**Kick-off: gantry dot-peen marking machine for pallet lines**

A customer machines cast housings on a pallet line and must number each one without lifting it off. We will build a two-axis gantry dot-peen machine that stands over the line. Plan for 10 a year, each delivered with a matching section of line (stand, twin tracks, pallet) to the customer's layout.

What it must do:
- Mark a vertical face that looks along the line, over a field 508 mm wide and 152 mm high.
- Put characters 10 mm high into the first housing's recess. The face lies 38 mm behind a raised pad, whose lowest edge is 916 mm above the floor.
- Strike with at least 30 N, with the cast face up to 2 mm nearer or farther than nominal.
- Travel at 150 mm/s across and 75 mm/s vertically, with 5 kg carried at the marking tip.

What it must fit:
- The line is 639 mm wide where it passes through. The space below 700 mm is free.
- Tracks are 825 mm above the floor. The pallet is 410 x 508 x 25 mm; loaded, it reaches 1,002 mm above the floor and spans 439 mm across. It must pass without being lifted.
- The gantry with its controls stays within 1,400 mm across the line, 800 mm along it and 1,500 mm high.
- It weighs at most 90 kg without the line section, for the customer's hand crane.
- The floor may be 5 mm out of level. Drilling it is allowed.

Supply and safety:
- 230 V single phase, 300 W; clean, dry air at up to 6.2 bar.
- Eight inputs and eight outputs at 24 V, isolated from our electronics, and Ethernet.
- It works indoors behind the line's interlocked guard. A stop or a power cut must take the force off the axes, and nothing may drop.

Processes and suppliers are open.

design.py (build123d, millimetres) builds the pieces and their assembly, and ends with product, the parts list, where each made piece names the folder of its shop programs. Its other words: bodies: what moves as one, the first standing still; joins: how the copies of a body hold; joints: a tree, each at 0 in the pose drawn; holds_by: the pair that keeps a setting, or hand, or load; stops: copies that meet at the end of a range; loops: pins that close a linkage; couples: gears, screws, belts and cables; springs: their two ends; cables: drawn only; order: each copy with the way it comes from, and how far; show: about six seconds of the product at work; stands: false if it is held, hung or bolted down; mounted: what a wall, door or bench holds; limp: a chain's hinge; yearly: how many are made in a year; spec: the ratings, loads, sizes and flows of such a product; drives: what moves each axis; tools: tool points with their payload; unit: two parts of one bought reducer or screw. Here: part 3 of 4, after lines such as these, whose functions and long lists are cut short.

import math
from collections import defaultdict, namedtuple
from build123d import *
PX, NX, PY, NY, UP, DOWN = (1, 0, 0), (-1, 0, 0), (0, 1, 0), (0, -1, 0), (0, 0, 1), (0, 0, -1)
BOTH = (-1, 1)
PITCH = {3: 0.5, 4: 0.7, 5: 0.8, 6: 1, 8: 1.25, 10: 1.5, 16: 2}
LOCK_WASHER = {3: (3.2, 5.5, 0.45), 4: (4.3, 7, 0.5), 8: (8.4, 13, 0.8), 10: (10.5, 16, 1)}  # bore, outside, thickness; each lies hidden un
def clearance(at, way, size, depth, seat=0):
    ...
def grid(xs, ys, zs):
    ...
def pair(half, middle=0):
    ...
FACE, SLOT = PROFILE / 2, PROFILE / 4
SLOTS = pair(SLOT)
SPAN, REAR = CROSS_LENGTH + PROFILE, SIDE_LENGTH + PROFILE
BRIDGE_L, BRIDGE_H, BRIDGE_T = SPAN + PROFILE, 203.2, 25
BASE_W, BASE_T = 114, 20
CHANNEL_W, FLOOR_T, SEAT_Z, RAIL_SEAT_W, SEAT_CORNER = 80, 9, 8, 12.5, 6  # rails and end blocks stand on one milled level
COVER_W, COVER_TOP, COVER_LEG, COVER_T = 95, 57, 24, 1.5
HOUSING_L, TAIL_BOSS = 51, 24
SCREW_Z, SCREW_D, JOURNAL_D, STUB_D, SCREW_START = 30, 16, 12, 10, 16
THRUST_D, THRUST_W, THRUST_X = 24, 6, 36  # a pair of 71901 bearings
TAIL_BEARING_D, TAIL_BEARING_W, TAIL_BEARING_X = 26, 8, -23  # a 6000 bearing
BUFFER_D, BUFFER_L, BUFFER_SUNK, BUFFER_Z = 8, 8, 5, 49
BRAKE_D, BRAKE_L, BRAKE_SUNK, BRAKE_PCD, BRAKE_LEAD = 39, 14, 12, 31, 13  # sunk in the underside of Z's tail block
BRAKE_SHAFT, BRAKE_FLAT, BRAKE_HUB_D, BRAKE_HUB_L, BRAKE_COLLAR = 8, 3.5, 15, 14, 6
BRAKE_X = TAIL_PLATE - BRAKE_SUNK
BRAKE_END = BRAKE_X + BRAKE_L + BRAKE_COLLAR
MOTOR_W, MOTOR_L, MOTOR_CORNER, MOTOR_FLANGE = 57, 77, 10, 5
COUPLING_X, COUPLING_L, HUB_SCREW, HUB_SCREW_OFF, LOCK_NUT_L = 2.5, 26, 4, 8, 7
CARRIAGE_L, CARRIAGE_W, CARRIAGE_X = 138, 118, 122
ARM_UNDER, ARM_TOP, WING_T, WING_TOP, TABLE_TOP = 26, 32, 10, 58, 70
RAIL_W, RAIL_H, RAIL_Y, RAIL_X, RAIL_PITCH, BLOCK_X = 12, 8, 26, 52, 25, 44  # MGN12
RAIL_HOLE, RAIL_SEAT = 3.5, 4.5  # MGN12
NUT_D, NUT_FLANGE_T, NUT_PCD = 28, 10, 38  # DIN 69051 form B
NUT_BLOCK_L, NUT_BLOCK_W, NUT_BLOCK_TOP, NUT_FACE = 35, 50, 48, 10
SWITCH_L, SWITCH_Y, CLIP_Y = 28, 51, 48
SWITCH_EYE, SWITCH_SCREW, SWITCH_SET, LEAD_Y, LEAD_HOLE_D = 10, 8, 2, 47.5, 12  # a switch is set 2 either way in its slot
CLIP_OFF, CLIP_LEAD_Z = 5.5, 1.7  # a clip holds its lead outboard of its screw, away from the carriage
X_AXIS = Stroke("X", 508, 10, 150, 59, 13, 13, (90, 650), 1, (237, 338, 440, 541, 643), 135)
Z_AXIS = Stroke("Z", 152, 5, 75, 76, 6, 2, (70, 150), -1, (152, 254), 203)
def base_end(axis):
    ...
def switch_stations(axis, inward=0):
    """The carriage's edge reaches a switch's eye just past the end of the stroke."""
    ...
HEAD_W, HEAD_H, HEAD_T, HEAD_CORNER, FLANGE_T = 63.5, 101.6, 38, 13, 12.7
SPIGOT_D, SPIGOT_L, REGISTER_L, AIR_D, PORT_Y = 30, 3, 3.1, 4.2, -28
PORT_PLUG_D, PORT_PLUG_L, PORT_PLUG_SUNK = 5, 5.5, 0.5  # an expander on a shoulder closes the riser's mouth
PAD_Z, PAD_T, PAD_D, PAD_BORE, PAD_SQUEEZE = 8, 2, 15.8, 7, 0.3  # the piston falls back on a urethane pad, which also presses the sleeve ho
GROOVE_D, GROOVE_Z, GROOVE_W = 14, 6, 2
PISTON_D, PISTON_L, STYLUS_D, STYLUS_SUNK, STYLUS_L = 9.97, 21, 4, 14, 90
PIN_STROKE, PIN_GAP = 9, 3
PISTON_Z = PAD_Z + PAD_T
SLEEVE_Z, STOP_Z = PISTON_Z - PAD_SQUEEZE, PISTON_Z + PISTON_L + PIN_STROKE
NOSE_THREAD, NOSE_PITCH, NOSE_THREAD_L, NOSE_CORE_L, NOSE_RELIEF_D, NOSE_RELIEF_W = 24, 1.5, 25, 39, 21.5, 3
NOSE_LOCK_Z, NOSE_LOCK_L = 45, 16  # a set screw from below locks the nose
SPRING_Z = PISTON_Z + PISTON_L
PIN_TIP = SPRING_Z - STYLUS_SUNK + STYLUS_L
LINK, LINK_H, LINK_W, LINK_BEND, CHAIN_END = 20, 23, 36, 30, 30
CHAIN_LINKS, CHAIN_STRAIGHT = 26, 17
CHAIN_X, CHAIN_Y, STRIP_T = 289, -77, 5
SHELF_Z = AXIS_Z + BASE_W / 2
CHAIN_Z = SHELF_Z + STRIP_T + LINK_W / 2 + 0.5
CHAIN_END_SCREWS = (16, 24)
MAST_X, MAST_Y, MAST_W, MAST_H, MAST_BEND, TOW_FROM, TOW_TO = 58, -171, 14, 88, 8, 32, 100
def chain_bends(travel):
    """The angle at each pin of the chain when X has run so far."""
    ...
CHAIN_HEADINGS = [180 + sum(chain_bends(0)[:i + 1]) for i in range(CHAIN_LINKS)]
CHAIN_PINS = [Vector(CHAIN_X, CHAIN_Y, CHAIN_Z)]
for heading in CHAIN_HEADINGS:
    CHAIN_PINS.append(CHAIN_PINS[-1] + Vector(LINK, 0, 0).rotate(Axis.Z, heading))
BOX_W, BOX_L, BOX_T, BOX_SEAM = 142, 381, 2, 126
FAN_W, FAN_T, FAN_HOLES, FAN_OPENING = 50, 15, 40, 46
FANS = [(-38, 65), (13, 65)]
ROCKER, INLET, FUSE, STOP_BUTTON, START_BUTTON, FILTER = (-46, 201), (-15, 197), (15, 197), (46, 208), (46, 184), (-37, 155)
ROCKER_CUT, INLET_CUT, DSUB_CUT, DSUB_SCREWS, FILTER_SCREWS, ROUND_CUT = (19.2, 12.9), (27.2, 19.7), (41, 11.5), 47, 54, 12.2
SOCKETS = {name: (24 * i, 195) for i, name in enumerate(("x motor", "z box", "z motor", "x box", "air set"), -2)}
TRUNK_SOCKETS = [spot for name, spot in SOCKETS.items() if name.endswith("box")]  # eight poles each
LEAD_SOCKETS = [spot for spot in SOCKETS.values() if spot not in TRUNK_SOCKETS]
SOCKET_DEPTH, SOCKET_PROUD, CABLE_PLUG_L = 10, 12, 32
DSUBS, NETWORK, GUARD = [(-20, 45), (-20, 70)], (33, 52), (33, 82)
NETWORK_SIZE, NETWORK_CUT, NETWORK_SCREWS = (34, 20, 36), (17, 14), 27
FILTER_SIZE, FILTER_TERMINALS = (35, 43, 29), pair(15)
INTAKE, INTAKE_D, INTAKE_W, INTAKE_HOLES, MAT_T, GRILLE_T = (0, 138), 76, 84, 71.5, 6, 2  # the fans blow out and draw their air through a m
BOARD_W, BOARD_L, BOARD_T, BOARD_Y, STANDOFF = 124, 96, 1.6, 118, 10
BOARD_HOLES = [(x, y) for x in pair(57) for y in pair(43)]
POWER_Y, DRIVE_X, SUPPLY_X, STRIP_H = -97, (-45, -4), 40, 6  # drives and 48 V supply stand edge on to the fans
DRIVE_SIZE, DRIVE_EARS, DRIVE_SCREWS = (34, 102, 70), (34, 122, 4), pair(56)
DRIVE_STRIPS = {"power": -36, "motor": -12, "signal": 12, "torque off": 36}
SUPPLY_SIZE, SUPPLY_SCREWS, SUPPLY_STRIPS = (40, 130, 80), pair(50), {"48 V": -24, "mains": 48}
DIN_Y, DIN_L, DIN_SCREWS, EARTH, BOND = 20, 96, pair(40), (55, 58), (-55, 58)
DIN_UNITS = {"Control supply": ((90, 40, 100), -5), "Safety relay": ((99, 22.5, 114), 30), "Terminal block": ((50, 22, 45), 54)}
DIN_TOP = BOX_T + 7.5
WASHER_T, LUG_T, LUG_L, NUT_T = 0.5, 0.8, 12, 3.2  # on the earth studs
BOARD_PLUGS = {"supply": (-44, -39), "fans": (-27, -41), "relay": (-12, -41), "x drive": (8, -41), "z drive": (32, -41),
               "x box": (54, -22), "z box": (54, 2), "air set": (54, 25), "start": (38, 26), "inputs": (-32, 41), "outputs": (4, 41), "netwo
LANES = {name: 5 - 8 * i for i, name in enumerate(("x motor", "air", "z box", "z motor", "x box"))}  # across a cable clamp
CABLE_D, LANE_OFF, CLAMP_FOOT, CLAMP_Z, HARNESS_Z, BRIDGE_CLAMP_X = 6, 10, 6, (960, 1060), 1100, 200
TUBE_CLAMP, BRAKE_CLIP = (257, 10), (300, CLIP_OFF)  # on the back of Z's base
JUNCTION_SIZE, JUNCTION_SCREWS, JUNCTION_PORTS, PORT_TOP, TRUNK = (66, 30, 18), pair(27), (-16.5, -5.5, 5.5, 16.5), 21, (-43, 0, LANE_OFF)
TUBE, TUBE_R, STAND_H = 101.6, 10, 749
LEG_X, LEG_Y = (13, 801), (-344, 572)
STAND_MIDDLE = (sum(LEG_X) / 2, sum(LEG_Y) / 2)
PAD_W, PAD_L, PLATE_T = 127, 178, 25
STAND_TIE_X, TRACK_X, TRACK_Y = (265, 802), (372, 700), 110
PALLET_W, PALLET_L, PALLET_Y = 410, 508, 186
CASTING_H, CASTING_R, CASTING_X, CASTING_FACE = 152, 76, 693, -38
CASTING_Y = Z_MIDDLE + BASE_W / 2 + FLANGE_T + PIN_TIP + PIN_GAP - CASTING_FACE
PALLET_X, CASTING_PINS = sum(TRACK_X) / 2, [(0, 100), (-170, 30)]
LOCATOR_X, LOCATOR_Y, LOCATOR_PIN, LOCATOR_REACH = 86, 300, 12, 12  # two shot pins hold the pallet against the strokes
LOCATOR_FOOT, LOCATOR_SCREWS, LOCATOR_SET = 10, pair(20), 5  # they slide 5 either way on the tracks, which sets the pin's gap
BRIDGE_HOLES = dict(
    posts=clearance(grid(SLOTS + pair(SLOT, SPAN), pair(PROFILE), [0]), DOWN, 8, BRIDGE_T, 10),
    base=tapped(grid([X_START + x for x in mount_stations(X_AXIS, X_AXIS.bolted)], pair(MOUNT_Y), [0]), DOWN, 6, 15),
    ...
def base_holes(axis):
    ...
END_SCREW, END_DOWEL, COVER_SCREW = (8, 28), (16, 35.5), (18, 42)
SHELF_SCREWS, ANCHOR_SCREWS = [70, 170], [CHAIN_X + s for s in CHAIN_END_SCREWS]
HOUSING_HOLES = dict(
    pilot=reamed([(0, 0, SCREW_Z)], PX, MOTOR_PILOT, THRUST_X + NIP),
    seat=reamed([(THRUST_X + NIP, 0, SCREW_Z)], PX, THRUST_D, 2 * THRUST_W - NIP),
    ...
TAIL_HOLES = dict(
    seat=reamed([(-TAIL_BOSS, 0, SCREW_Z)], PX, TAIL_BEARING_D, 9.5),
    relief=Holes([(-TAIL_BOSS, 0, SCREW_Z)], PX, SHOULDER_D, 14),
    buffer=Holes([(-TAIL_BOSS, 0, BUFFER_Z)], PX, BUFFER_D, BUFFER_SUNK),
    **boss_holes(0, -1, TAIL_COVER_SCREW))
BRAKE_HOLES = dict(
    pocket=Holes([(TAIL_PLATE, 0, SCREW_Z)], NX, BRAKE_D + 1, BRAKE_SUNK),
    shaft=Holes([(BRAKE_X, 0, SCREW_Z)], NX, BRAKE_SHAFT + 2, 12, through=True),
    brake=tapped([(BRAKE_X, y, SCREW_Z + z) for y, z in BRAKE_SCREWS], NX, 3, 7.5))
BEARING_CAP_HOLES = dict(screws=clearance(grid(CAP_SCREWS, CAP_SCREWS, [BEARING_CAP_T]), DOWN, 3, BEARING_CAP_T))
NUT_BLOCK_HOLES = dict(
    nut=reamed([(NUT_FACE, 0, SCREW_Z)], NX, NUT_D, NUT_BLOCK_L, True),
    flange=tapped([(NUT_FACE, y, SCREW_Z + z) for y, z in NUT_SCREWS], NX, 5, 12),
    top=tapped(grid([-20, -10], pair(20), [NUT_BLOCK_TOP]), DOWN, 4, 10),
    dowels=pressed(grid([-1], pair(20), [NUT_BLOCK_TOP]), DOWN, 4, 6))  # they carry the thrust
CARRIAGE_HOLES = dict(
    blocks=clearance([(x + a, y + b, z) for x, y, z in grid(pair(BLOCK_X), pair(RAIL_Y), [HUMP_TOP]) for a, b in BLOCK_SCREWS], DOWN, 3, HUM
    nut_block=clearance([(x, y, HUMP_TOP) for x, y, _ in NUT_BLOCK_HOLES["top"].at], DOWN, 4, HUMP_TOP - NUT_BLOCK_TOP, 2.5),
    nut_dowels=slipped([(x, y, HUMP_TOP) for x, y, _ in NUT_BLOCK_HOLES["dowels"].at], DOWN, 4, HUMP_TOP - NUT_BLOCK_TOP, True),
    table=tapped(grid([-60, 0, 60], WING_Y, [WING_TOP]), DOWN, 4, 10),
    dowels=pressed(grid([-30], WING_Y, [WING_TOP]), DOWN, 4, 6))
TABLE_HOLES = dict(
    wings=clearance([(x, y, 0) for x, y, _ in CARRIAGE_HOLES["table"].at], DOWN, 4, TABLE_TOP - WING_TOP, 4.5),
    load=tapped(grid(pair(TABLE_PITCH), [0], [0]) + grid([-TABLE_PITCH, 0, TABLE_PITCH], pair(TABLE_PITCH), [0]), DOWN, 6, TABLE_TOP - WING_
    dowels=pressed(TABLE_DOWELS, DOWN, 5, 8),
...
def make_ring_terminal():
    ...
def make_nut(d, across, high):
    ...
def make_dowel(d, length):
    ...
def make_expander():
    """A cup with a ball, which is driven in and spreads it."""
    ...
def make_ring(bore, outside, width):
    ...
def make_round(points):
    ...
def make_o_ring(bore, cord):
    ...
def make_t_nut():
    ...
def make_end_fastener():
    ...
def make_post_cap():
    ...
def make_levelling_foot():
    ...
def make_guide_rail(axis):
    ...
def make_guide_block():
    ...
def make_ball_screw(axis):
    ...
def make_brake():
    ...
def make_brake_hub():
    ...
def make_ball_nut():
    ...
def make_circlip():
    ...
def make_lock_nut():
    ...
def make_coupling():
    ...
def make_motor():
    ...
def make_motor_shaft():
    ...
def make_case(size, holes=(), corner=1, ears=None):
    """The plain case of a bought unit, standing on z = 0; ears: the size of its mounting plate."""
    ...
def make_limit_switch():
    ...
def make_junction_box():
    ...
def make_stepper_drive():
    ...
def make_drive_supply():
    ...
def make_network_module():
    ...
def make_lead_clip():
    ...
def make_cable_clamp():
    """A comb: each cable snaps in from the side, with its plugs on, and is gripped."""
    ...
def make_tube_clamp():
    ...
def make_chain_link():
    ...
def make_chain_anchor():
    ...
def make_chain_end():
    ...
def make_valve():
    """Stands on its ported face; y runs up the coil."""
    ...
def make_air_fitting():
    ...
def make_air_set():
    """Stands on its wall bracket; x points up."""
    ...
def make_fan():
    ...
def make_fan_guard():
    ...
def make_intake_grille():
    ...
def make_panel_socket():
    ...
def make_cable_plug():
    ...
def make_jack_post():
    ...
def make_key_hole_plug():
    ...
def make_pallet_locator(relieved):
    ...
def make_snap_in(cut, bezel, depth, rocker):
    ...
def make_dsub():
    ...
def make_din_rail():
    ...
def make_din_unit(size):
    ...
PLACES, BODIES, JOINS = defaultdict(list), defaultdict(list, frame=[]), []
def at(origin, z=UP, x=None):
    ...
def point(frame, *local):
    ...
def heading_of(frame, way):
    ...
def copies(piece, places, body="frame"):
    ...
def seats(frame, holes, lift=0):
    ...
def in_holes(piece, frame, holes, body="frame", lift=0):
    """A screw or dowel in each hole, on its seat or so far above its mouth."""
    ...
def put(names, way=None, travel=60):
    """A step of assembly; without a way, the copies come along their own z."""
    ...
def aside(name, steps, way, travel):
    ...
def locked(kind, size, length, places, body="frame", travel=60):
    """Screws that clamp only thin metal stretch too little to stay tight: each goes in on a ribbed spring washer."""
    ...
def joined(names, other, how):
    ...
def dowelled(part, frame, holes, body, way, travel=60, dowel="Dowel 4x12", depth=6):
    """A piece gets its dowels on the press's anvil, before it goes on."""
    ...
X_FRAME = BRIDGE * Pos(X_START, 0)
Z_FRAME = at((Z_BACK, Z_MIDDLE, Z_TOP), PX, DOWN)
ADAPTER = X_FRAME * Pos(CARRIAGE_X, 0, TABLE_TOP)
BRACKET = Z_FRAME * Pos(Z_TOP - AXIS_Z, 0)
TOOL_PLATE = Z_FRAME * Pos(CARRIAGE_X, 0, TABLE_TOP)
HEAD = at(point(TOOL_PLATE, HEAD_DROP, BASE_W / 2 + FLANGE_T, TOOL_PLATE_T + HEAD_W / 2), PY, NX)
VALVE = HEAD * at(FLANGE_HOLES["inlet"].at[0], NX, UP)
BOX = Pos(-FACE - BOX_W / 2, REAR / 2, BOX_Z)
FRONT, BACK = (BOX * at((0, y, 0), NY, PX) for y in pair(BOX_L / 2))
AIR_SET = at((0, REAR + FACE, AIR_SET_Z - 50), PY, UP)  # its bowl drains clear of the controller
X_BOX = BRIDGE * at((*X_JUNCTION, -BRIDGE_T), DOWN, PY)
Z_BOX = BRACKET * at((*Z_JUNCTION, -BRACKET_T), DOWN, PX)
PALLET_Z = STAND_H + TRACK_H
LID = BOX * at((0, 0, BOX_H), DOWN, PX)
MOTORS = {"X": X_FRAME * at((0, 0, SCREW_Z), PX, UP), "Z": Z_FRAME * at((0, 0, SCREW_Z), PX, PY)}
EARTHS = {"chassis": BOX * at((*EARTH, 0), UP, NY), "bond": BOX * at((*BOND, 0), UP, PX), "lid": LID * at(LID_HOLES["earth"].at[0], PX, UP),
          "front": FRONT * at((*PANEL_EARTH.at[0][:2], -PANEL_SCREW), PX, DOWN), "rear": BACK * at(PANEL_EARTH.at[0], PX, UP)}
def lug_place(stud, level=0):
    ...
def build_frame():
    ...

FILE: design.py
def build_actuator(axis, frame, carrier, fixed, moving):
    """X is built on the bridge plate; Z is built lying down, with its brake, and goes onto its bracket whole."""
    name, turning = axis.name, axis.name.lower() + " screw"
    out, ahead, back = (heading_of(frame, way) for way in (UP, PX, NX))
    slide, tail = frame * Pos(CARRIAGE_X, 0), frame * Pos(base_end(axis), 0)
    table = slide * Pos(0, 0, TABLE_TOP)
    holes = base_holes(axis)

    def on_axis(x, way=PX):
        return frame * at((x, 0, SCREW_Z), way, PY)

    def bearing(kind, x):
        inner, outer = copies(kind + " inner ring", on_axis(x), turning), copies(kind + " outer ring", on_axis(x), fixed)
        return joined(inner, screw, "press") + outer

    body = copies(f"{name} base", frame, fixed)
    housing, block = copies("Motor housing", frame, fixed), copies("Z tail block" if axis is Z_AXIS else "Tail block", tail, fixed)
    screw, carriage = copies(f"{name} ball screw", on_axis(0), turning), copies("Carriage", slide, moving)
    shaft, coupling = copies(f"{name} motor shaft", on_axis(0), turning), copies("Coupling", on_axis(COUPLING_X), turning)
    joined(screw + shaft, coupling, "clamp")
    nut_block = copies("Nut block", slide, moving)
    drive = [
        put(screw + copies(f"{name} ball nut", on_axis(CARRIAGE_X + NUT_FACE), moving)),
        *dowelled(nut_block, slide, NUT_BLOCK_HOLES["dowels"], moving, back, 140),
        put(in_holes("Cap screw M5x20", slide, NUT_BLOCK_HOLES["flange"], moving, NUT_FLANGE_T)),
        put(bearing("Tail bearing", base_end(axis) + TAIL_BEARING_X)),
        put(joined(copies("Circlip", on_axis(base_end(axis) + TAIL_BEARING_X + TAIL_BEARING_W), turning), screw, "snap")),
        *aside(f"{name} housing", [put(housing), put(joined(copies("Buffer", frame * at((HOUSING_L - BUFFER_SUNK, 0, BUFFER_Z), PX), fixed), housing, "glue"))], back, 60),
        put(bearing("Thrust bearing", THRUST_X + THRUST_W), back), put(bearing("Thrust bearing", THRUST_X), back),
        put(copies("Bearing cap", on_axis(THRUST_X, NX), fixed)), put(in_holes("Cap screw M3x10", on_axis(THRUST_X, NX), BEARING_CAP_HOLES["screws"], fixed)),
        put(copies("Lock nut", on_axis(THRUST_X - LOCK_NUT_L), turning), back),
        *aside(f"{name} tail", [put(block), put(joined(copies("Buffer", tail * at((BUFFER_SUNK - TAIL_BOSS, 0, BUFFER_Z), NX), fixed), block, "glue"))], ahead, 60),
        put(coupling, back, 50), put(copies(f"{name} motor", MOTORS[name], fixed) + shaft, back, 50),
        put(joined(in_holes("Hole plug", frame, HOUSING_HOLES["motor_key"], fixed), housing, "press"), travel=15),
        put(in_holes("Cap screw M4x12", frame, HOUSING_HOLES["motor"], fixed, MOTOR_FLANGE), travel=100)]
    if axis is Z_AXIS:
        hub = on_axis(base_end(axis) + BRAKE_END)
        drive += [put(copies("Z brake", on_axis(base_end(axis) + BRAKE_X), fixed) + copies("Z brake hub", hub, turning)),
                  put(in_holes("Cap screw M3x20", tail, BRAKE_HOLES["brake"], fixed, BRAKE_L)),
                  put(copies("Set screw M3x4", hub * at((BRAKE_HUB_D / 2, 0, -BRAKE_COLLAR / 2), PX), turning), travel=15)]
    switches = [frame * Pos(x, axis.side * SWITCH_Y, BASE_T) * Rot(Z=turn) for x, turn in zip(switch_stations(axis), (0, 180))]
    clips = [frame * Pos(x, axis.side * CLIP_Y, BASE_T) * Rot(Z=90 - 90 * axis.side) for x in axis.clips]
    table_name = copies("Carriage table", table, moving)
    dowels = put(joined(copies("Dowel 5x16", [frame * Pos(x, 0, -8) for x in axis.dowels], fixed), carrier, "press"))
    on_base = [
        put(copies(f"{name} guide rail", [frame * Pos(0, y, SEAT_Z) for y in pair(RAIL_Y)], fixed)),
        put(in_holes("Cap screw M3x10", frame, holes["rails"], fixed, RAIL_H - RAIL_SEAT)),
        *[put(copies("Guide block", [slide * Pos(x, y, SEAT_Z) for y in pair(RAIL_Y)], moving), back, 200) for x in (BLOCK_X, -BLOCK_X)],
        put(copies("Limit switch", switches, fixed) + copies("Lead clip", clips, fixed)),
        put(in_holes("Button screw M3x8", frame, holes["switches"], fixed, 3)),
        put(joined(in_holes("Dowel 4x12", frame, holes["end_dowels"], fixed, -6), body, "press")),
        *aside(f"{name} drive", drive, out, 80),
        put(in_holes("Cap screw M6x30", frame, HOUSING_HOLES["base"], fixed) + in_holes("Cap screw M6x30", tail, TAIL_HOLES["base"], fixed), travel=70),
        put(copies("Nut shim", slide * Pos(0, 0, NUT_BLOCK_TOP), moving)),
        *dowelled(carriage, slide, CARRIAGE_HOLES["dowels"], moving, out), put(in_holes("Cap screw M3x25", slide, CARRIAGE_HOLES["blocks"], moving)),
        put(in_holes("Button screw M4x12", slide, CARRIAGE_HOLES["nut_block"], moving)),
        *dowelled(table_name, table, TABLE_HOLES["dowels"], moving, out, dowel="Dowel 5x16", depth=8),
        put(in_holes("Cap screw M4x16", table, TABLE_HOLES["wings"], moving))]
    if axis is X_AXIS:
        return [dowels, put(body), put(in_holes("Cap screw M6x25", frame, holes["mount"]._replace(at=holes["mount"].at[:2 * axis.bolted]), fixed)), *on_base]
    return [dowels, *aside("Z actuator", [put(body), *on_base], out, 60), put(in_holes("Cap screw M6x25", BRACKET, BRACKET_HOLES["base"], fixed), travel=40)]


def fit_cover(axis, frame, body):
    screws = [[frame * at((x, s * COVER_W / 2, COVER_SCREW[1]), (0, s, 0)) for x in cover_screws(axis)] for s in BOTH]
    return [put(copies(f"{axis.name} cover", frame, body), heading_of(frame, PX), base_end(axis)), *[step for s in screws for step in locked("Button", 3, 8, s, body, 15)]]


def fit_junction(place, body):
    return [put(copies("Junction box", place, body), travel=30), put(copies("Cap screw M4x16", [place * Pos(s, 0, 8) for s in JUNCTION_SCREWS], body), travel=30)]


def build_bracket():
    body = "x carriage"
    adapter = copies("Adapter plate", ADAPTER, body)
    return aside("Z bracket", [
        put(adapter), put(joined(in_holes("Dowel 5x16", ADAPTER, ADAPTER_HOLES["dowels"], body, -8), adapter, "press")),
        put(copies("Bracket plate", BRACKET, body), NY), put(in_holes("Cap screw M8x25", ADAPTER, ADAPTER_HOLES["bracket"], body)),
        *fit_junction(Z_BOX, body)], NY, 60) + [put(in_holes("Cap screw M6x20", ADAPTER, ADAPTER_HOLES["table"], body))]


def build_head():
    body, block_place = "z carriage", HEAD * Pos(0, 0, -FLANGE_T)
    plate, block = copies("Tool plate", TOOL_PLATE, body), copies("Head block", block_place, body)
    flange, piston = copies("Head flange", HEAD, body), copies("Piston", HEAD * Pos(0, 0, PISTON_Z), "pin")
    nose = [  # sleeve, pin and guide are one unit, and stay in line wherever the thread puts them
        put(copies("Nose", HEAD, body)), put(copies("Stop washer", HEAD * Pos(0, 0, STOP_Z), body), NY, 30),
        *aside("sleeve with seal", [put(copies("Sleeve", HEAD * Pos(0, 0, SLEEVE_Z), body)),
                                    put(copies("Sleeve seal", HEAD * Pos(0, 0, SLEEVE_Z + GROOVE_Z + GROOVE_W / 2), body), NY)], NY, 30),
        put(copies("Return spring", HEAD * Pos(0, 0, SPRING_Z), body), NY, 80),
        *aside("striking pin", [put(piston), put(joined(copies("Stylus", HEAD * Pos(0, 0, PIN_TIP - STYLUS_L), "pin"), piston, "press"))], NY, 110)]
    cartridge = [
        put(flange), put(joined(in_holes("Port plug", HEAD, FLANGE_HOLES["plug"], body, -PORT_PLUG_SUNK - PORT_PLUG_L), flange, "press")),
        put(copies("Face seal", HEAD * Pos(0, 0, -SPIGOT_L - 0.6), body)),
        put(copies("Cartridge", HEAD, body)), put(in_holes("Cap screw M4x16", HEAD, FLANGE_HOLES["cartridge"], body)),
        put(copies("Piston pad", HEAD * Pos(0, 0, PAD_Z), body), travel=70), *aside("nose with pin", nose, PY, 70),
        put(copies("Nose lock screw", HEAD * at((0, -NOSE_THREAD / 2 - NOSE_LOCK_L, NOSE_LOCK_Z), NY), body), travel=25)]
    valve = [put(copies("Solenoid valve", VALVE, body)), put(copies("Air fitting", VALVE * at(VALVE_PORT, DOWN), body))]
    return aside("head", [
        put(plate), put(joined(in_holes("Dowel 5x16", TOOL_PLATE, TOOL_PLATE_HOLES["dowels"], body, -8), plate, "press")),
        put(block, PX), put(in_holes("Cap screw M8x25", TOOL_PLATE, TOOL_PLATE_HOLES["head"], body)),
        put(joined(in_holes("Dowel 4x12", block_place, HEAD_BLOCK_HOLES["dowels"], body, -6), block, "press")),
        *aside("cartridge on its flange", cartridge, PY, 40), put(in_holes("Cap screw M5x20", HEAD, FLANGE_HOLES["block"], body)),
        *aside("valve with fitting", valve, PX, 40), put(in_holes("Cap screw M3x20", HEAD, FLANGE_HOLES["valve"], body, 15))], PX, 40
    ) + [put(in_holes("Cap screw M6x20", TOOL_PLATE, TOOL_PLATE_HOLES["table"], body))]


def link_body(i):
    return "frame" if i < 0 else f"link {i + 1}"


def fit_shelf():
    shelf = Pos(0, CHAIN_Y, SHELF_Z)
    return [put(copies("Chain shelf", shelf)), put(copies("Countersunk screw M3x10", [shelf * Pos(x, 0, STRIP_T - 0.05) for x in SHELF_SCREWS]))]


def build_chain():
    body, anchor, end = "x carriage", Pos(CHAIN_PINS[0]) * Rot(Z=180), Pos(CHAIN_PINS[-1])
    links = [copies("Chain link", Pos(CHAIN_PINS[i]) * Rot(Z=turn), link_body(i))[0] for i, turn in enumerate(CHAIN_HEADINGS)]
    clamp, clip = Z_FRAME * at((*TUBE_CLAMP, 0), DOWN, PY), Z_FRAME * at((*BRAKE_CLIP, 0), DOWN, PX)
    return [
        put(copies("Tube clamp", clamp, body)), put(copies("Button screw M3x12", clamp * Pos(0, 0, 4), body)),
        put(copies("Lead clip", clip, body)), put(copies("Button screw M3x8", clip * Pos(0, 0, 3), body)),
        put(copies("Chain bracket", Pos(0, 0, SHELF_Z), body)),
        put(copies("Button screw M4x12", [Pos(x, y, SHELF_Z + STRIP_T) for x, y in TOW_SCREWS], body)),
        put(copies("Chain anchor", anchor) + copies("Chain end", end, body), travel=100),
        put(copies("Button screw M3x12", [anchor * Pos(-s, 0, 2.5 - LINK_W / 2) for s in CHAIN_END_SCREWS])),
        put(copies("Button screw M3x8", [end * Pos(s, 0, 2.5 - LINK_W / 2) for s in CHAIN_END_SCREWS], body)),
        *[{"put": [link], "in_place": "opened"} for link in links]]


def build_controller():
    def outside(face, spot, lift=0):
        return face * at((*spot, lift if face is FRONT else -lift), UP if face is FRONT else DOWN, PX)

    def inside(face, spot):
        return outside(face, spot, -BOX_T) * Rot(X=180)

    def earth(stud, sheet, lugs=1):
        """A flush stud in a patch masked from the powder; each lug lies under a nut of its own."""
        place = EARTHS[stud]
        steps = [put(joined(copies("Earth stud", place), sheet, "press"), heading_of(place, DOWN), 15), put(copies("Earth washer", place * Pos(0, 0, BOX_T)), travel=15)]
        for level in range(lugs):
            steps += [put(copies("Ring terminal", lug_place(stud, level)), travel=15), put(copies("Earth stud nut", lug_place(stud, level) * Pos(0, 0, LUG_T)), travel=15)]
        return steps

    def start_panel(piece, face, hand, stud):
        sheet = copies(piece, face)
        nuts = [in_holes("Clinch nut", face, h._replace(at=[(x, y, hand * z) for x, y, z in h.at])) for h in PANEL_NUTS]
        return [put(sheet), *[put(joined(n, sheet, "press"), travel=10) for n in nuts], *earth(stud, sheet)]

    fan_screws, filter_screws, intake_screws = pair(FAN_HOLES / 2), pair(FILTER_SCREWS / 2), pair(INTAKE_HOLES / 2)
    front = start_panel("Front panel", FRONT, -1, "front") + [
        put(copies("Fan", [inside(FRONT, f) for f in FANS])), put(copies("Fan guard", [outside(FRONT, f) for f in FANS])),
        put(copies("Button screw M4x25", [outside(FRONT, f) * Pos(p) for f in FANS for p in grid(fan_screws, fan_screws, [2])])),
        put(copies("Insert nut M4", [inside(FRONT, f) * Pos(p) for f in FANS for p in grid(fan_screws, fan_screws, [FAN_T])])),
        put(copies("Mains filter", inside(FRONT, FILTER)) + copies("Filter terminals", [inside(FRONT, FILTER) * Pos(0, s, FILTER_SIZE[2]) for s in FILTER_TERMINALS])),
        put(copies("Button screw M4x10", [outside(FRONT, FILTER) * Pos(0, s) for s in filter_screws])),
        put(copies("Insert nut M4", [inside(FRONT, FILTER) * Pos(0, s, 1) for s in filter_screws])),
        put(joined(copies("Mains switch", outside(FRONT, ROCKER)) + copies("Mains inlet", outside(FRONT, INLET)), ["Front panel-1"], "snap")),
        put(copies("Fuse holder", outside(FRONT, FUSE)) + copies("Stop button", outside(FRONT, STOP_BUTTON)) + copies("Start button", outside(FRONT, START_BUTTON))),
        put(copies("Panel nut", [inside(FRONT, s) for s in (FUSE, STOP_BUTTON, START_BUTTON)]))]
    rear = start_panel("Rear panel", BACK, 1, "rear") + [
        put(copies("Cable socket", [outside(BACK, s) for s in LEAD_SOCKETS]) + copies("Trunk socket", [outside(BACK, s) for s in TRUNK_SOCKETS])
            + copies("Guard socket", outside(BACK, GUARD))),
        put(copies("Panel nut", [inside(BACK, s) for s in (*SOCKETS.values(), GUARD)])),
        put(copies("IO socket", [inside(BACK, d) for d in DSUBS]) + copies("Network module", inside(BACK, NETWORK))),
        put(copies("Button screw M3x8", [outside(BACK, NETWORK) * Pos(s, 0) for s in pair(NETWORK_SCREWS / 2)])),
        put(copies("Jack post", [outside(BACK, d) * Pos(s, 0) for d in DSUBS for s in pair(DSUB_SCREWS / 2)])),
        put(copies("Dust mat", outside(BACK, INTAKE))), put(copies("Intake grille", outside(BACK, INTAKE))),
        put(copies("Button screw M4x16", [outside(BACK, INTAKE) * Pos(p) for p in grid(intake_screws, intake_screws, [MAT_T + GRILLE_T])])),
        put(copies("Insert nut M4", [inside(BACK, INTAKE) * Pos(p) for p in grid(intake_screws, intake_screws, [0])]))]
    chassis, rail, lid = copies("Controller chassis", BOX), copies("DIN rail", BOX * Pos(0, DIN_Y, BOX_T)), copies("Controller lid", LID)
    box = [
        put(chassis), put(joined(copies("Standoff", [BOX * Pos(p) for p in CHASSIS_HOLES["standoffs"].at]), chassis, "press"), DOWN),
        put(joined(in_holes("Clinch nut", BOX, CHASSIS_HOLES["drives"]), chassis, "press")), *earth("chassis", chassis, 2), *earth("bond", chassis),
        put(rail, travel=140), *locked("Button", 4, 8, seats(BOX, CHASSIS_HOLES["rail"])),
        put(copies("Nut M4", [BOX * Pos(0, DIN_Y + s, BOX_T + 1) for s in DIN_SCREWS]), travel=140),
        put(copies("Stepper drive", [BOX * Pos(x, POWER_Y, BOX_T) for x in DRIVE_X]), travel=140),
        put(copies("Button screw M4x10", [BOX * Pos(x, y, BOX_T + DRIVE_EARS[2]) for x, y, _ in CHASSIS_HOLES["drives"].at]), travel=140),
        put(copies("Drive supply", BOX * Pos(SUPPLY_X, POWER_Y, BOX_T)), travel=140), *locked("Button", 4, 10, seats(BOX, CHASSIS_HOLES["supply"])),
        put(copies("Motion board", BOX * Pos(0, BOARD_Y, STANDOFF)), travel=140),
        put(copies("Button screw M3x8", [BOX * Pos(x, BOARD_Y + y, STANDOFF + BOARD_T) for x, y in BOARD_HOLES]), travel=140),
        *[put(joined(copies(unit, BOX * Pos(0, y, DIN_TOP)), rail, "snap"), travel=140) for unit, (_, y) in DIN_UNITS.items()],
        *aside("front panel", front, NY, 70), *aside("rear panel", rear, PY, 70),
        *[step for k in ("floor", "side", "fan_side") for step in locked("Button", 4, 8, seats(BOX, CHASSIS_HOLES[k]))]]
    hanging = [{"put": step["put"], "path": [[-20, 0, 0], [0, 0, 160]]} for step in locked("Button", 8, 16, seats(BOX, CHASSIS_HOLES["posts"], BOX_T))]
    return [  # the mounting screws clamp the end panels' flanges too, so that the panels carry the box
        *aside("controller", box, NX, 100), *hanging,
        put(joined(in_holes("Key hole plug", BOX, CHASSIS_HOLES["keys"]), chassis, "snap"), travel=15),
        put(copies("Cable plug", [outside(BACK, s, SOCKET_PROUD) for s in LEAD_SOCKETS]) + copies("Trunk plug", [outside(BACK, s, SOCKET_PROUD) for s in TRUNK_SOCKETS])),
        put(copies("Air set", AIR_SET)), *locked("Button", 8, 14, [AIR_SET * Pos(50, s, 2) for s in SLOTS]), *fit_junction(X_BOX, "frame"),
        *aside("lid with stud", [put(lid), *earth("lid", lid)], UP, 120), *[step for k in ("top", "side") for step in locked("Button", 4, 8, seats(LID, LID_HOLES[k]), travel=20)]]


def build_line():
    steps, beams = [], [Pos(STAND_MIDDLE[0], y, STAND_H - TUBE / 2) for y in LEG_Y]
    for y, place in zip(LEG_Y, beams):
        beam = copies("Stand beam", place)
        for x, turn in zip(LEG_X, (0, 180)):
            foot, leg = copies("Stand foot", Pos(x, y)), copies("Stand leg", Pos(x, y, PLATE_T) * Rot(Z=turn))
            joined(foot + beam, leg, "weld")  # MIG
            steps += [put(foot), put(leg)]
        steps.append(put(beam, travel=120))
    ties = copies("Stand tie", [Pos(x, STAND_MIDDLE[1], STAND_H) for x in STAND_TIE_X])
    for beam in ("Stand beam-1", "Stand beam-2"):
        joined(ties, [beam], "weld")  # MIG
    tracks = copies("Track", [Pos(x, TRACK_Y, STAND_H) for x in TRACK_X])
    station = Pos(PALLET_X, PALLET_Y, PALLET_Z)
    pallet, casting = copies("Pallet", station), copies("Casting", Pos(CASTING_X, CASTING_Y, PALLET_Z + PLATE_T))
    loaded = [put(pallet), put(joined(in_holes("Dowel 10x30", station, PALLET_HOLES[0], lift=-16), pallet, "press")), put(joined(casting, pallet, "rests"))]
    for track in tracks:
        joined(pallet, [track], "rests")  # the line's own belts carry the pallet, and its own valve works the locators
    locators = [Pos(x, LOCATOR_Y, STAND_H) * Rot(Z=turn) for x, turn in zip(TRACK_X, (0, 180))]
    return steps + [put(ties, NY, 1000), put(tracks, NY, 1200), *[step for b in beams for step in locked("Cap", 10, 25, seats(b, BEAM_HOLES["track"]), travel=130)],
                    *aside("loaded pallet", loaded, PY, 800), put(copies("Pallet locator", locators[0]) + copies("Relieved pallet locator", locators[1]), DOWN, 100),
                    put(copies("Cap screw M8x25", [place * at((0, s, -LOCATOR_FOOT), DOWN) for place in locators for s in LOCATOR_SCREWS]))]


ORDER = [*build_frame(), *build_actuator(X_AXIS, X_FRAME, ["Bridge plate-1"], "frame", "x carriage"), *fit_shelf(), *build_bracket(),
         *build_actuator(Z_AXIS, Z_FRAME, ["Bracket plate-1"], "x carriage", "z carriage"), *build_head(), *build_chain(),
         *fit_cover(X_AXIS, X_FRAME, "frame"), *fit_cover(Z_AXIS, Z_FRAME, "x carriage"), *build_controller(),
         *build_line()]  # on site the line stands first, and the far post comes off to close the frame round it


# ---------------------------------------------------------------- cables and air tube
def on(body, *points):
    return [(body, Vector(p)) for p in points]


def bent(corners, d):
    """Way points that round each corner to a little over three diameters."""
    ways = [(b - a).normalized() for (_, a), (_, b) in zip(corners, corners[1:])]
    points = [(*corners[0], ways[0])]
    for (body, corner), before, after in zip(corners[1:], ways, ways[1:]):
        reach = 3.3 * d * math.tan(math.radians(before.get_angle(after)) / 2)
        points += [(body, corner - before * reach, before), (body, corner + after * reach, after)]
    return points + [(*corners[-1], ways[-1])]


def cable(d, *runs, finish="black rubber"):
    points = [p for run in runs for p in (run if len(run[0]) == 3 else bent(run, d))]
    return {"d": d, "finish": finish, "through": [[body, [round(v, 2) for v in p], [round(v, 4) for v in way]] for body, p, way in points]}


def in_box(*points):
    return on("frame", *[point(BOX, *p) for p in points])


def plug(name, pin=0):
    return BOARD_PLUGS[name][0] + pin, BOARD_Y + BOARD_PLUGS[name][1], STANDOFF + BOARD_T


def terminal(unit, x, y=0):
    size, middle = DIN_UNITS[unit]
    return x, middle + y, DIN_TOP + size[2]


def drive_terminal(i, strip):
    return DRIVE_X[i], POWER_Y + DRIVE_STRIPS[strip], BOX_T + DRIVE_SIZE[2] + STRIP_H


def supply_terminal(strip, y=0):
    return SUPPLY_X, POWER_Y + SUPPLY_STRIPS[strip] + y, BOX_T + SUPPLY_SIZE[2] + STRIP_H


def behind(spot, depth, x=0, z=0):
    return spot[0] + x, depth - BOX_L / 2, spot[1] + z


def bridge_wire(d, a, b, height, finish="grey rubber"):
    return cable(d, in_box(a, (*a[:2], height), (*b[:2], height), b), finish=finish)


def panel_wire(d, a, b, out=25, finish="grey rubber"):
    return cable(d, in_box(a, (a[0], a[1] + out, a[2]), (*b[:2], a[2]), b), finish=finish)


def panel_loop(a, b, y, finish):
    return cable(2, in_box(a, (a[0], y, a[2]), (b[0], y, b[2]), b), finish=finish)


def filter_terminal(end, x):
    return behind(FILTER, BOX_T + FILTER_SIZE[2] + 6, x, FILTER_TERMINALS[end])


def from_lug(stud, level=0, out=7):
    return on("frame", *[point(lug_place(stud, level), LUG_L + x, 0, 1.9) for x in (0, out)])


def earth_wire(start, *onward, end=()):
    return cable(2, start + in_box(*onward) + list(reversed(end)), finish=EARTHED)


def fan_lead(fan, height, side, pin, finish):
    (x, y, z), (to_x, to_y, to_z) = behind(fan, 10, 20 + side, FAN_W / 2), plug("fans", pin)
    return cable(1.5, in_box((x, y, z), (x, y, z + 40), (x, y + 50, z + 40), (x, y + 50, height), (to_x, to_y, height), (to_x, to_y, to_z)), finish=finish)


def to_socket(name, source):
    """Inside the controller, from a drive or the board to its socket in the rear panel."""
    x, z = SOCKETS[name]
    return cable(5, in_box(source, (*source[:2], z - 75), (x, source[1], z - 38), (x, source[1], z), (x, BOX_L / 2 - SOCKET_DEPTH, z)), finish="grey rubber")


def from_plug(name, rise=70):
    x, z = SOCKETS[name]
    return in_box((x, PLUG_END, z), (x, PLUG_END + PLUG_LOOP, z), (x, PLUG_END + PLUG_LOOP, z + rise))


def to_the_clamps(name):
    """From its plug, over the air set and its tube, into its lane on the back of the rear post."""
    x, y = -LANES[name], REAR + FACE + LANE_OFF
    return from_plug(name) + on("frame", (x, y + 7, CLAMP_Z[0] - 60 - x), (x, y, CLAMP_Z[0] - 20))


def round_the_post(name):
    return on("frame", *[(x, REAR + FACE + LANE_OFF, HARNESS_Z - LANES[name]) for x in (-LANES[name], -FACE - LANE_OFF)])


def to_the_bridge(name, x):
    """Round the rear post, across under the side rail, and along the back of the bridge plate."""
    side, z = FACE + LANE_OFF, HARNESS_Z - LANES[name]
    return round_the_post(name) + on("frame", (-side, REAR - 60, z), (side, 60, z), (side, LANE_OFF - FACE, z), (x, LANE_OFF - FACE, z))


def through_chain(start, name, level, *onward):
    rise, x = Vector(0, 0, 7.5 * level), BRIDGE_HOLES["cables"].at[0][0]
    up, z = x - 50 - 8 * level, CHAIN_Z + rise.Z
    entry = start + to_the_bridge(name, up) + on("frame", (up, 20 - FACE, z), (x, 20 - FACE, z), (x, CHAIN_Y, z), (CHAIN_X - 6, CHAIN_Y, z))
    links = [(link_body(i), (CHAIN_PINS[i] + CHAIN_PINS[i + 1]) / 2 + rise, (CHAIN_PINS[i + 1] - CHAIN_PINS[i]) / LINK) for i in range(1, CHAIN_LINKS)]
    return entry, links, on("x carriage", CHAIN_PINS[-1] + rise + (LINK, 0, 0), (onward[0], CHAIN_PINS[-1].Y, z), *onward[1:])

def port(junction, i, out=0):
    return Vector(point(junction, JUNCTION_PORTS[i], 0, PORT_TOP + out))


def z_port(i, drop):
    """A lead leaves its socket and turns down, outside those of the sockets below."""
    corner = port(Z_BOX, i, 27 - 5 * i)
    return [port(Z_BOX, i), corner, corner - (0, 0, drop)]


def switch_leads(axis, frame, body, ends):
    """Along the base's flange, through its clips, and out at the back."""
    leads, hole = [], axis.lead_hole
    for start, way, y, (depth, *tail) in zip(switch_stations(axis), (1, -1), pair(2, LEAD_Y + 0.5), ends):
        start, clipped = start + way * SWITCH_L / 2, CLIP_Y + CLIP_OFF
        run = [(start, SWITCH_Y), (start + way * 5, SWITCH_Y), (start + way * 15, clipped), (hole - way * 35, clipped), (hole - way * 14, y), (hole + way * 2, y)]
        corners = [(a, axis.side * b, BASE_T + CLIP_LEAD_Z) for a, b in run]
        leads.append(cable(2.8, on(body, *[point(frame, *p) for p in corners + [(*corners[-1][:2], -depth)]], *tail)))
    return leads


def brake_lead():
    face, z = base_end(Z_AXIS) + BRAKE_X + BRAKE_L, SCREW_Z - BRAKE_LEAD
    run = [(BRAKE_CLIP[0] - 30, 0, -CLIP_LEAD_Z), (face + 12, 0, -CLIP_LEAD_Z), (face + 12, 0, z), (face, 0, z)]
    return cable(2.8, on("x carriage", *z_port(1, 108), *[point(Z_FRAME, *p) for p in run]))


PLUG_END, PLUG_LOOP = BOX_L / 2 + SOCKET_PROUD + CABLE_PLUG_L, 22
X_SOCKET, Z_SOCKET = (Vector(point(motor, -MOTOR_W / 2 - 1, 0, 9 - MOTOR_L)) for motor in MOTORS.values())
X_TRUNK, Z_TRUNK = (Vector(point(junction, *TRUNK)) for junction in (X_BOX, Z_BOX))
X_MOTOR_Z = HARNESS_Z - LANES["x motor"]
AIR_OUT, AIR_PLUG = (Vector(point(AIR_SET, x, -38, z)) for x, z in ((6, LANE_OFF), (-8, 35)))
FITTING, COIL = Vector(point(VALVE, *VALVE_PORT[:2], -4)), Vector(point(VALVE, 11, 50, 7.5))
LIVE, NEUTRAL, EARTHED, POLES = "brown rubber", "blue rubber", "green rubber", ("red rubber", "black rubber")
CABLES = [
    cable(CABLE_D, to_the_clamps("x motor") + round_the_post("x motor") + on(
        "frame", (-FACE - LANE_OFF, 0, X_MOTOR_Z), (X_SOCKET.X, X_SOCKET.Y + 26, X_MOTOR_Z), X_SOCKET + (0, 26, 0), X_SOCKET)),
    cable(CABLE_D, *through_chain(to_the_clamps("z motor"), "z motor", 1, 84, (68, MAST_Y, 1310), (85, -215, Z_SOCKET.Z), Z_SOCKET + (-42, -26, 0), Z_SOCKET + (0, -26, 0), Z_SOCKET)),
    cable(CABLE_D, to_the_clamps("x box") + to_the_bridge("x box", X_TRUNK.X) + on("frame", X_TRUNK)),
    cable(CABLE_D, *through_chain(to_the_clamps("z box"), "z box", 0, Z_TRUNK.X, (Z_TRUNK.X, Z_TRUNK.Y, CHAIN_Z), Z_TRUNK)),
    cable(CABLE_D, from_plug("air set", 32) + on("frame", AIR_PLUG + (-23, 0, 0), AIR_PLUG)),
    cable(CABLE_D, *through_chain(on("frame", AIR_OUT, AIR_OUT + (-30, 0, 0), AIR_OUT + (-30, 0, 60), (-LANES["air"], AIR_OUT.Y, CLAMP_Z[0] - 100)), "air", -1,
                                  80, (78, -180, 1222), (78, -175, 1110), (117, -175, 1060), (117, -175, 927), (117, -148, 927)),
          on("z carriage", FITTING + (-45, 0, 0), FITTING)),
    cable(3.5, on("x carriage", *z_port(0, 45), (62, -188, 1095), (110, -189, 1048), (110, -189, 998), (110, -148, 998)),
          on("z carriage", COIL + (-70, 4, 16), COIL + (-28, 6, 16), COIL + (0, 16, 0), COIL)),
    brake_lead(),
    *switch_leads(X_AXIS, X_FRAME, "frame", [(BRIDGE_T + PORT_TOP + 12, port(X_BOX, i, 12), port(X_BOX, i)) for i in (2, 3)]),
    *switch_leads(Z_AXIS, Z_FRAME, "x carriage", [(depth, *reversed(z_port(i, drop))) for depth, i, drop in ((12, 3, 68), (17, 2, 88))]),
    *[to_socket(f"{name} motor", drive_terminal(i, "motor")) for i, name in enumerate("xz")],
    *[to_socket(name, plug(name)) for name in ("x box", "z box", "air set")],
    panel_loop(behind(INLET, 22, 3), behind(FUSE, 30, -2), -146, LIVE),
    panel_loop(behind(FUSE, 30, 2, 2), behind(ROCKER, 17, 3, 1), -134, LIVE),
    panel_loop(behind(ROCKER, 17, -3), filter_terminal(1, -10), -142, LIVE),
    panel_loop(behind(INLET, 22, -3), filter_terminal(1, 10), -140, NEUTRAL),
    earth_wire(from_lug("chassis"), (EARTH[0], EARTH[1] - LUG_L - 7, INLET[1] + 19), behind(INLET, 90, z=19), behind(INLET, 62), behind(INLET, 22)),
    earth_wire(from_lug("chassis", 1), (EARTH[0] - LUG_L - 7, EARTH[1], 80), (17, EARTH[1], 80), terminal("Terminal block", 17, 4)),
    earth_wire(from_lug("front", out=60), (-58, 46, 175), (-17, 46, 175), terminal("Terminal block", -17, -8)),
    earth_wire(from_lug("rear", out=40), (17, 62, 175), terminal("Terminal block", 17, 8)),
    earth_wire(from_lug("lid", out=100), (-36, 85, 38), (-36, 85, 95), (-36, BOND[1], 95), end=from_lug("bond")),  # its loop lets the lid lift off
    *[panel_wire(2, filter_terminal(0, x), terminal("Terminal block", 1.2 * x, 3), 10, core) for x, core in ((-10, LIVE), (0, NEUTRAL), (10, EARTHED))],
    bridge_wire(5, terminal("Terminal block", 15, -5), supply_terminal("mains"), 152),
    bridge_wire(5, terminal("Terminal block", 5, -5), terminal("Control supply", 9), 147),
    *[bridge_wire(4, supply_terminal("48 V", 10 * i - 5), drive_terminal(i, "power"), 124 - 12 * i) for i in (0, 1)],
    *[bridge_wire(4, terminal("Safety relay", x, -5), drive_terminal(i, "torque off"), 148) for i, x in enumerate((-41, -11.5))],
    bridge_wire(3, terminal("Control supply", -32, 8), plug("supply"), 135),
    bridge_wire(3, terminal("Control supply", 36), terminal("Safety relay", 40), 136),
    bridge_wire(3, terminal("Safety relay", -30, 5), plug("relay"), 135),
    *[bridge_wire(4, plug(f"{name} drive"), drive_terminal(i, "signal"), 166) for i, name in enumerate("xz")],
    *[panel_wire(2, behind(STOP_BUTTON, 24, x, z), terminal("Safety relay", 31 + x, z), finish=colour) for x in pair(1.6) for z, colour in zip(pair(1.6), POLES)],
    *[panel_wire(2, behind(START_BUTTON, 24, s, s), plug("start", s), finish=colour) for s, colour in zip(pair(1.25), POLES)],
    *[fan_lead(fan, 172 + 4 * i, s, 5 * i - 2.5 + s, colour) for i, fan in enumerate(FANS) for s, colour in zip(pair(1.25), POLES)],
    *[cable(4, in_box((x, BOX_L / 2 - 8, z), (*plug(name)[:2], z), plug(name)), finish="grey rubber") for name, (x, z) in zip(("inputs", "outputs"), DSUBS)],
    cable(4, in_box((*plug("network")[:2], NETWORK[1] - NETWORK_SIZE[1] / 2), plug("network")), finish="grey rubber"),
    cable(4, in_box((GUARD[0], BOX_L / 2 - 10, GUARD[1]), (GUARD[0], 164, GUARD[1]), (GUARD[0], 164, 138), (*terminal("Safety relay", 23)[:2], 138), terminal("Safety relay", 23)), finish="yellow rubber"),
]


# ---------------------------------------------------------------- the marking cycle
TOWED = range(1, CHAIN_LINKS - 3)
RAMP, STRIKE = 0.03, 0.05  # seconds
LOWERED_BY = 200  # Z is right down before X brings the nose to the casting's raised pad


def move(start, end):
    """A step of the cycle, within each drive's speed; the chain rolls along with X."""
    seconds = RAMP + max(abs(b - a) / axis.speed for a, b, axis in zip(start, end, (X_AXIS, Z_AXIS)))
    chain = {f"chain {i}": chain_bends(end[0])[i] - chain_bends(0)[i] for i in TOWED}
    return {"move": {"x": end[0], "z": end[1], **chain}, "seconds": round(seconds, 2), "steady": True}


def marking_cycle():
    """Down and across to the casting, the dots of a letter, and back to the parking place."""
    way_in = [(0, 0)] + [(x, Z_AXIS.travel - max(0, LOWERED_BY - x) * Z_AXIS.speed / X_AXIS.speed) for x in range(0, 16 * LINK + 1, 2 * LINK)]
    dots = [(way_in[-1][0] + across, Z_AXIS.travel - high) for across, high in ((0, 12), (3, 6), (6, 0), (9, 6), (12, 12))]
    path, steps = way_in + dots + way_in[::-1], []
    for start, end in zip(path, path[1:]):
        steps.append(move(start, end))
        if end in dots:
            steps += [{"move": {"pin": out}, "seconds": STRIKE} for out in (PIN_GAP, 0)]
    return steps


# ---------------------------------------------------------------- parts list
def made(material, finish, *names, **more):
    return {n: {"folder": n.lower().replace(" ", "_"), "material": material, "finish": finish, **more} for n in names}


def bought(what, material, finish, grams, threads=(), **more):
    return {"bought": what, "material": material, "finish": finish, "grams": grams, **({"threads": list(threads)} if threads else {}), **more}


def threads(points, way, d, length, pitch=None, male=False):
    return [{"male": male, "d": d, "pitch": pitch or PITCH[d], "from": list(p), "to": list(Vector(p) + Vector(way) * length)} for p in points]


ORIGIN = [(0, 0, 0)]
PLATE, EXTRUDED, SHEET, STEEL, HARD = "aluminium 6061-T6", "aluminium 6063-T6", "aluminium 5052-H32", "mild steel S235", "bearing steel 100Cr6"
GREY, BLACK, BLUE, TEAL, OLIVE, POWDER = "#7f8197 anodised", "#2b2b2d anodised", "#4444c8 anodised", "#0b5a5a paint", "#4a4a08 paint", "#262626 paint"
MAINS_FILTER = "mains filter 230 V 6 A with shrouded terminals"
CHAIN = "drag chain 23 x 36, pitch 20, bend radius 38, with strain-relief end brackets"
X_MOTOR = "NEMA 23 stepper motor 57 x 77, shaft 8 x 15, 1.9 N m, 48 V 3 A"
Z_MOTOR = "NEMA 23 stepper motor 57 x 77, shaft 8 x 15, 1.9 N m, 48 V 3 A, run at 2 A for 1.2 N m"
Z_BRAKE = f"spring-applied holding brake {BRAKE_D} x {BRAKE_L}, 0.3 N m, 24 V 6 W, with set-screw hub"
LOCATOR = "the line's pneumatic shot pin unit, stroke 20, with a {} pin"
THRUST_BEARING, PANEL_THREAD = "angular contact ball bearing 71901, 12 x 24 x 6", threads(ORIGIN, DOWN, 12, 10, 1, True)
SOCKET_THREADS = PANEL_THREAD + threads([(0, 0, SOCKET_PROUD)], DOWN, 12, 8, 1)


def ball_screw_set(axis, grams):
    what = f"rolled ball screw {SCREW_D} x {axis.lead} with preloaded flanged nut and wipers, journals ground to k5"
    return {f"{axis.name} ball screw": bought(what, HARD, "steel", grams, threads([(0, 0, COUPLING_X + COUPLING_L)], UP, JOURNAL_D, THRUST_X - COUPLING_X - COUPLING_L, 1, True)),
            f"{axis.name} ball nut": bought(what, HARD, "steel", 210)}


def placed(piece, shape):
    return [place * shape for place in PLACES[piece]]


if __name__ == "__main__":
    assembly = Compound(children=[
        *placed("Main post", make_main_post()),  # Main post
        *placed("Far post", make_far_post()),  # Far post
        *placed("Rear post", make_rear_post()),  # Rear post
        *placed("Cross rail", make_cross_rail()),  # Cross rail
        *placed("Side rail", make_side_rail()),  # Side rail
        *placed("Foot plate", make_foot_plate()),  # Foot plate
        *placed("Floor angle", make_floor_angle()),  # Floor angle
        *placed("Outrigger", make_outrigger()),  # Outrigger
        *placed("Gusset", make_gusset()),  # Gusset
        *placed("Tie plate", make_tie_plate()),  # Tie plate
        *placed("Bridge plate", make_bridge_plate()),  # Bridge plate
        *placed("X base", make_x_base()),  # X base
        *placed("Z base", make_z_base()),  # Z base
        *placed("X cover", make_x_cover()),  # X cover
        *placed("Z cover", make_z_cover()),  # Z cover
        *placed("Motor housing", make_motor_housing()),  # Motor housing
        *placed("Tail block", make_tail_block()),  # Tail block
        *placed("Z tail block", make_z_tail_block()),  # Z tail block
        *placed("Bearing cap", make_bearing_cap()),  # Bearing cap
        *placed("Nut block", make_nut_block()),  # Nut block
        *placed("Nut shim", make_nut_shim()),  # Nut shim
        *placed("Carriage", make_carriage()),  # Carriage
        *placed("Carriage table", make_carriage_table()),  # Carriage table
        *placed("Adapter plate", make_adapter_plate()),  # Adapter plate
        *placed("Bracket plate", make_bracket_plate()),  # Bracket plate
        *placed("Chain shelf", make_chain_shelf()),  # Chain shelf
        *placed("Chain bracket", make_chain_bracket()),  # Chain bracket
        *placed("Tool plate", make_tool_plate()),  # Tool plate
        *placed("Head block", make_head_block()),  # Head block
        *placed("Head flange", make_head_flange()),  # Head flange
        *placed("Cartridge", make_cartridge()),  # Cartridge
        *placed("Sleeve", make_sleeve()),  # Sleeve
        *placed("Piston", make_piston()),  # Piston
        *placed("Stop washer", make_stop_washer()),  # Stop washer
        *placed("Nose", make_nose()),  # Nose
        *placed("Return spring", make_return_spring()),  # Return spring
        *placed("Controller chassis", make_controller_chassis()),  # Controller chassis
        *placed("Controller lid", make_controller_lid()),  # Controller lid
        *placed("Front panel", make_front_panel()),  # Front panel
        *placed("Rear panel", make_rear_panel()),  # Rear panel
        *placed("Motion board", make_motion_board()),  # Motion board
        *placed("Stand foot", make_stand_foot()),  # Stand foot
        *placed("Stand leg", make_stand_leg()),  # Stand leg
        *placed("Stand beam", make_stand_beam()),  # Stand beam
        *placed("Stand tie", make_stand_tie()),  # Stand tie
        *placed("Track", make_track()),  # Track
        *placed("Pallet", make_pallet()),  # Pallet
        *placed("Casting", make_casting()),  # Casting
        *placed("Pallet locator", make_pallet_locator(False)),  # Pallet locator
        *placed("Relieved pallet locator", make_pallet_locator(True)),  # Relieved pallet locator
        *placed("Post cap", make_post_cap()),  # Post cap
        *placed("Levelling foot", make_levelling_foot()),  # Levelling foot
        *placed("T-nut", make_t_nut()),  # T-nut
        *placed("End fastener", make_end_fastener()),  # End fastener
        *placed("Guide block", make_guide_block()),  # Guide block
        *placed("Circlip", make_circlip()),  # Circlip
        *placed("Lock nut", make_lock_nut()),  # Lock nut
        *placed("Coupling", make_coupling()),  # Coupling
        *placed("Lead clip", make_lead_clip()),  # Lead clip
        *placed("Chain link", make_chain_link()),  # Chain link
        *placed("Chain anchor", make_chain_anchor()),  # Chain anchor
        *placed("Chain end", make_chain_end()),  # Chain end
        *placed("Air fitting", make_air_fitting()),  # Air fitting
        *placed("Air set", make_air_set()),  # Air set
        *placed("Port plug", make_expander()),  # Port plug
        *placed("Nose lock screw", make_set_screw(6, NOSE_LOCK_L)),  # Nose lock screw
        *placed("Hole plug", make_round([(0, 0.8), (4, 0.8), (4, 0), (3.02, 0), (3.02, -5), (2.5, -6), (0, -6)])),  # Hole plug
        *placed("Cable grommet", make_round([(12, -1.5), (14, -1.5), (14, 0), (12.45, 0), (12.45, BRIDGE_T), (13, BRIDGE_T), (12, BRIDGE_T + 1.5), (11, BRIDGE_T), (11, 0)])),  # Cable grommet
        *placed("Fan", make_fan()),  # Fan
        *placed("Fan guard", make_fan_guard()),  # Fan guard
        *placed("Intake grille", make_intake_grille()),  # Intake grille
        *placed("Dust mat", make_round([(0, 0), (INTAKE_D / 2 + 2, 0), (INTAKE_D / 2 + 2, MAT_T), (0, MAT_T)])),  # Dust mat
        *placed("Key hole plug", make_key_hole_plug()),  # Key hole plug
        *placed("DIN rail", make_din_rail()),  # DIN rail
        *placed("X guide rail", make_guide_rail(X_AXIS)),  # X guide rail
        *placed("X ball screw", make_ball_screw(X_AXIS)),  # X ball screw
        *placed("X ball nut", make_ball_nut()),  # X ball nut
        *placed("X motor", make_motor()),  # X motor
        *placed("X motor shaft", make_motor_shaft()),  # X motor shaft
        *placed("Z guide rail", make_guide_rail(Z_AXIS)),  # Z guide rail
        *placed("Z ball screw", make_ball_screw(Z_AXIS)),  # Z ball screw
        *placed("Z ball nut", make_ball_nut()),  # Z ball nut
        *placed("Z motor", make_motor()),  # Z motor
        *placed("Z motor shaft", make_motor_shaft()),  # Z motor shaft
        *placed("Z brake", make_brake()),  # Z brake
        *placed("Z brake hub", make_brake_hub()),  # Z brake hub
        *placed("Set screw M3x4", make_set_screw(3, 4)),  # Set screw M3x4
        *placed("Thrust bearing inner ring", make_ring(JOURNAL_D, 16.2, THRUST_W)),  # Thrust bearing inner ring
        *placed("Thrust bearing outer ring", make_ring(16.3, THRUST_D, THRUST_W)),  # Thrust bearing outer ring
        *placed("Tail bearing inner ring", make_ring(STUB_D, 16.2, TAIL_BEARING_W)),  # Tail bearing inner ring
        *placed("Tail bearing outer ring", make_ring(16.3, TAIL_BEARING_D, TAIL_BEARING_W)),  # Tail bearing outer ring
        *placed("Buffer", make_dowel(BUFFER_D - 0.1, BUFFER_L)),  # Buffer
        *placed("Limit switch", make_limit_switch()),  # Limit switch
        *placed("Junction box", make_junction_box()),  # Junction box
        *placed("Stylus", make_round([(0, 0), (STYLUS_D / 2 - 0.3, 0), (STYLUS_D / 2, 0.5), (STYLUS_D / 2, STYLUS_L - 2), (0, STYLUS_L)])),  # Stylus
        *placed("Piston pad", make_ring(PAD_BORE, PAD_D, PAD_T)),  # Piston pad
        *placed("Face seal", make_o_ring(7, 1.5)),  # Face seal
        *placed("Sleeve seal", make_o_ring(13.5, 1.5)),  # Sleeve seal
        *placed("Solenoid valve", make_valve()),  # Solenoid valve
        *placed("Stepper drive", make_stepper_drive()),  # Stepper drive
        *placed("Mains filter", make_case(FILTER_SIZE, [clearance(grid([0], pair(FILTER_SCREWS / 2), [0]), UP, 4, 1)], 3, (14, 64, 1))),  # Mains filter
        *placed("Filter terminals", make_case((28, 9, 6))),  # Filter terminals
        *placed("Drive supply", make_drive_supply()),  # Drive supply
        *placed("Control supply", make_din_unit(DIN_UNITS["Control supply"][0])),  # Control supply
        *placed("Safety relay", make_din_unit(DIN_UNITS["Safety relay"][0])),  # Safety relay
        *placed("Terminal block", make_din_unit(DIN_UNITS["Terminal block"][0])),  # Terminal block
        *placed("Mains switch", make_snap_in(ROCKER_CUT, (21, 15), 11, True)),  # Mains switch
        *placed("Mains inlet", make_snap_in(INLET_CUT, (30.5, 23), 16, False)),  # Mains inlet
        *placed("Fuse holder", make_round([(0, 8), (6, 8), (6, 2), (7.5, 2), (7.5, 0), (6, 0), (6, -10), (5, -10), (5, -30), (0, -30)])),  # Fuse holder
        *placed("Stop button", make_round([(0, 13), (6, 12.5), (9, 10), (9, 7), (5, 7), (5, 3), (8, 3), (8, 0), (6, 0), (6, -10), (5, -10), (5, -24), (0, -24)])),  # Stop button
        *placed("Start button", make_round([(0, 7), (6, 7), (6, 4), (8, 4), (8, 0), (6, 0), (6, -10), (5, -10), (5, -24), (0, -24)])),  # Start button
        *placed("Network module", make_network_module()),  # Network module
        *placed("Guard socket", make_panel_socket()),  # Guard socket
        *placed("Cable socket", make_panel_socket()),  # Cable socket
        *placed("Cable plug", make_cable_plug()),  # Cable plug
        *placed("Trunk socket", make_panel_socket()),  # Trunk socket
        *placed("Trunk plug", make_cable_plug()),  # Trunk plug
        *placed("IO socket", make_dsub()),  # IO socket
        *placed("Jack post", make_jack_post()),  # Jack post
        *placed("Clinch nut", make_round([(2, -0.9), (2.7, -0.9), (2.7, 0), (3.95, 0), (3.95, 2), (2, 2)])),  # Clinch nut
        *placed("Standoff", make_ring(3, 4.2, STANDOFF)),  # Standoff
        *placed("Foot nut", make_nut(16, 24, 8)),  # Foot nut
        *placed("Panel nut", make_nut(12, 18, 6)),  # Panel nut
        *placed("Earth washer", make_ring(4.3, 8, WASHER_T)),  # Earth washer
        *placed("Ring terminal", make_ring_terminal()),  # Ring terminal
        *placed("Earth stud", make_stud()),  # Earth stud
        *placed("Insert nut M4", make_insert_nut()),  # Insert nut M4
        *placed("Cable clamp", make_cable_clamp()),  # Cable clamp
        *placed("Tube clamp", make_tube_clamp()),  # Tube clamp
        *placed("Nut M4", make_nut(4, 7, NUT_T)),  # Nut M4
        *placed("Earth stud nut", make_nut(4, 7, NUT_T)),  # Earth stud nut
        *placed("Lock washer M3", make_ring(*LOCK_WASHER[3])),  # Lock washer M3
        *placed("Lock washer M4", make_ring(*LOCK_WASHER[4])),  # Lock washer M4
        *placed("Lock washer M8", make_ring(*LOCK_WASHER[8])),  # Lock washer M8
        *placed("Lock washer M10", make_ring(*LOCK_WASHER[10])),  # Lock washer M10
        *placed("Dowel 4x12", make_dowel(4, 12)),  # Dowel 4x12
        *placed("Dowel 5x16", make_dowel(5, 16)),  # Dowel 5x16
        *placed("Dowel 10x30", make_dowel(10, 30)),  # Dowel 10x30
        *placed("Countersunk screw M3x10", make_countersunk_screw()),  # Countersunk screw M3x10
        *placed("Cap screw M3x10", make_cap_screw(3, 10)),  # Cap screw M3x10
        *placed("Cap screw M3x20", make_cap_screw(3, 20)),  # Cap screw M3x20
        *placed("Cap screw M3x25", make_cap_screw(3, 25)),  # Cap screw M3x25
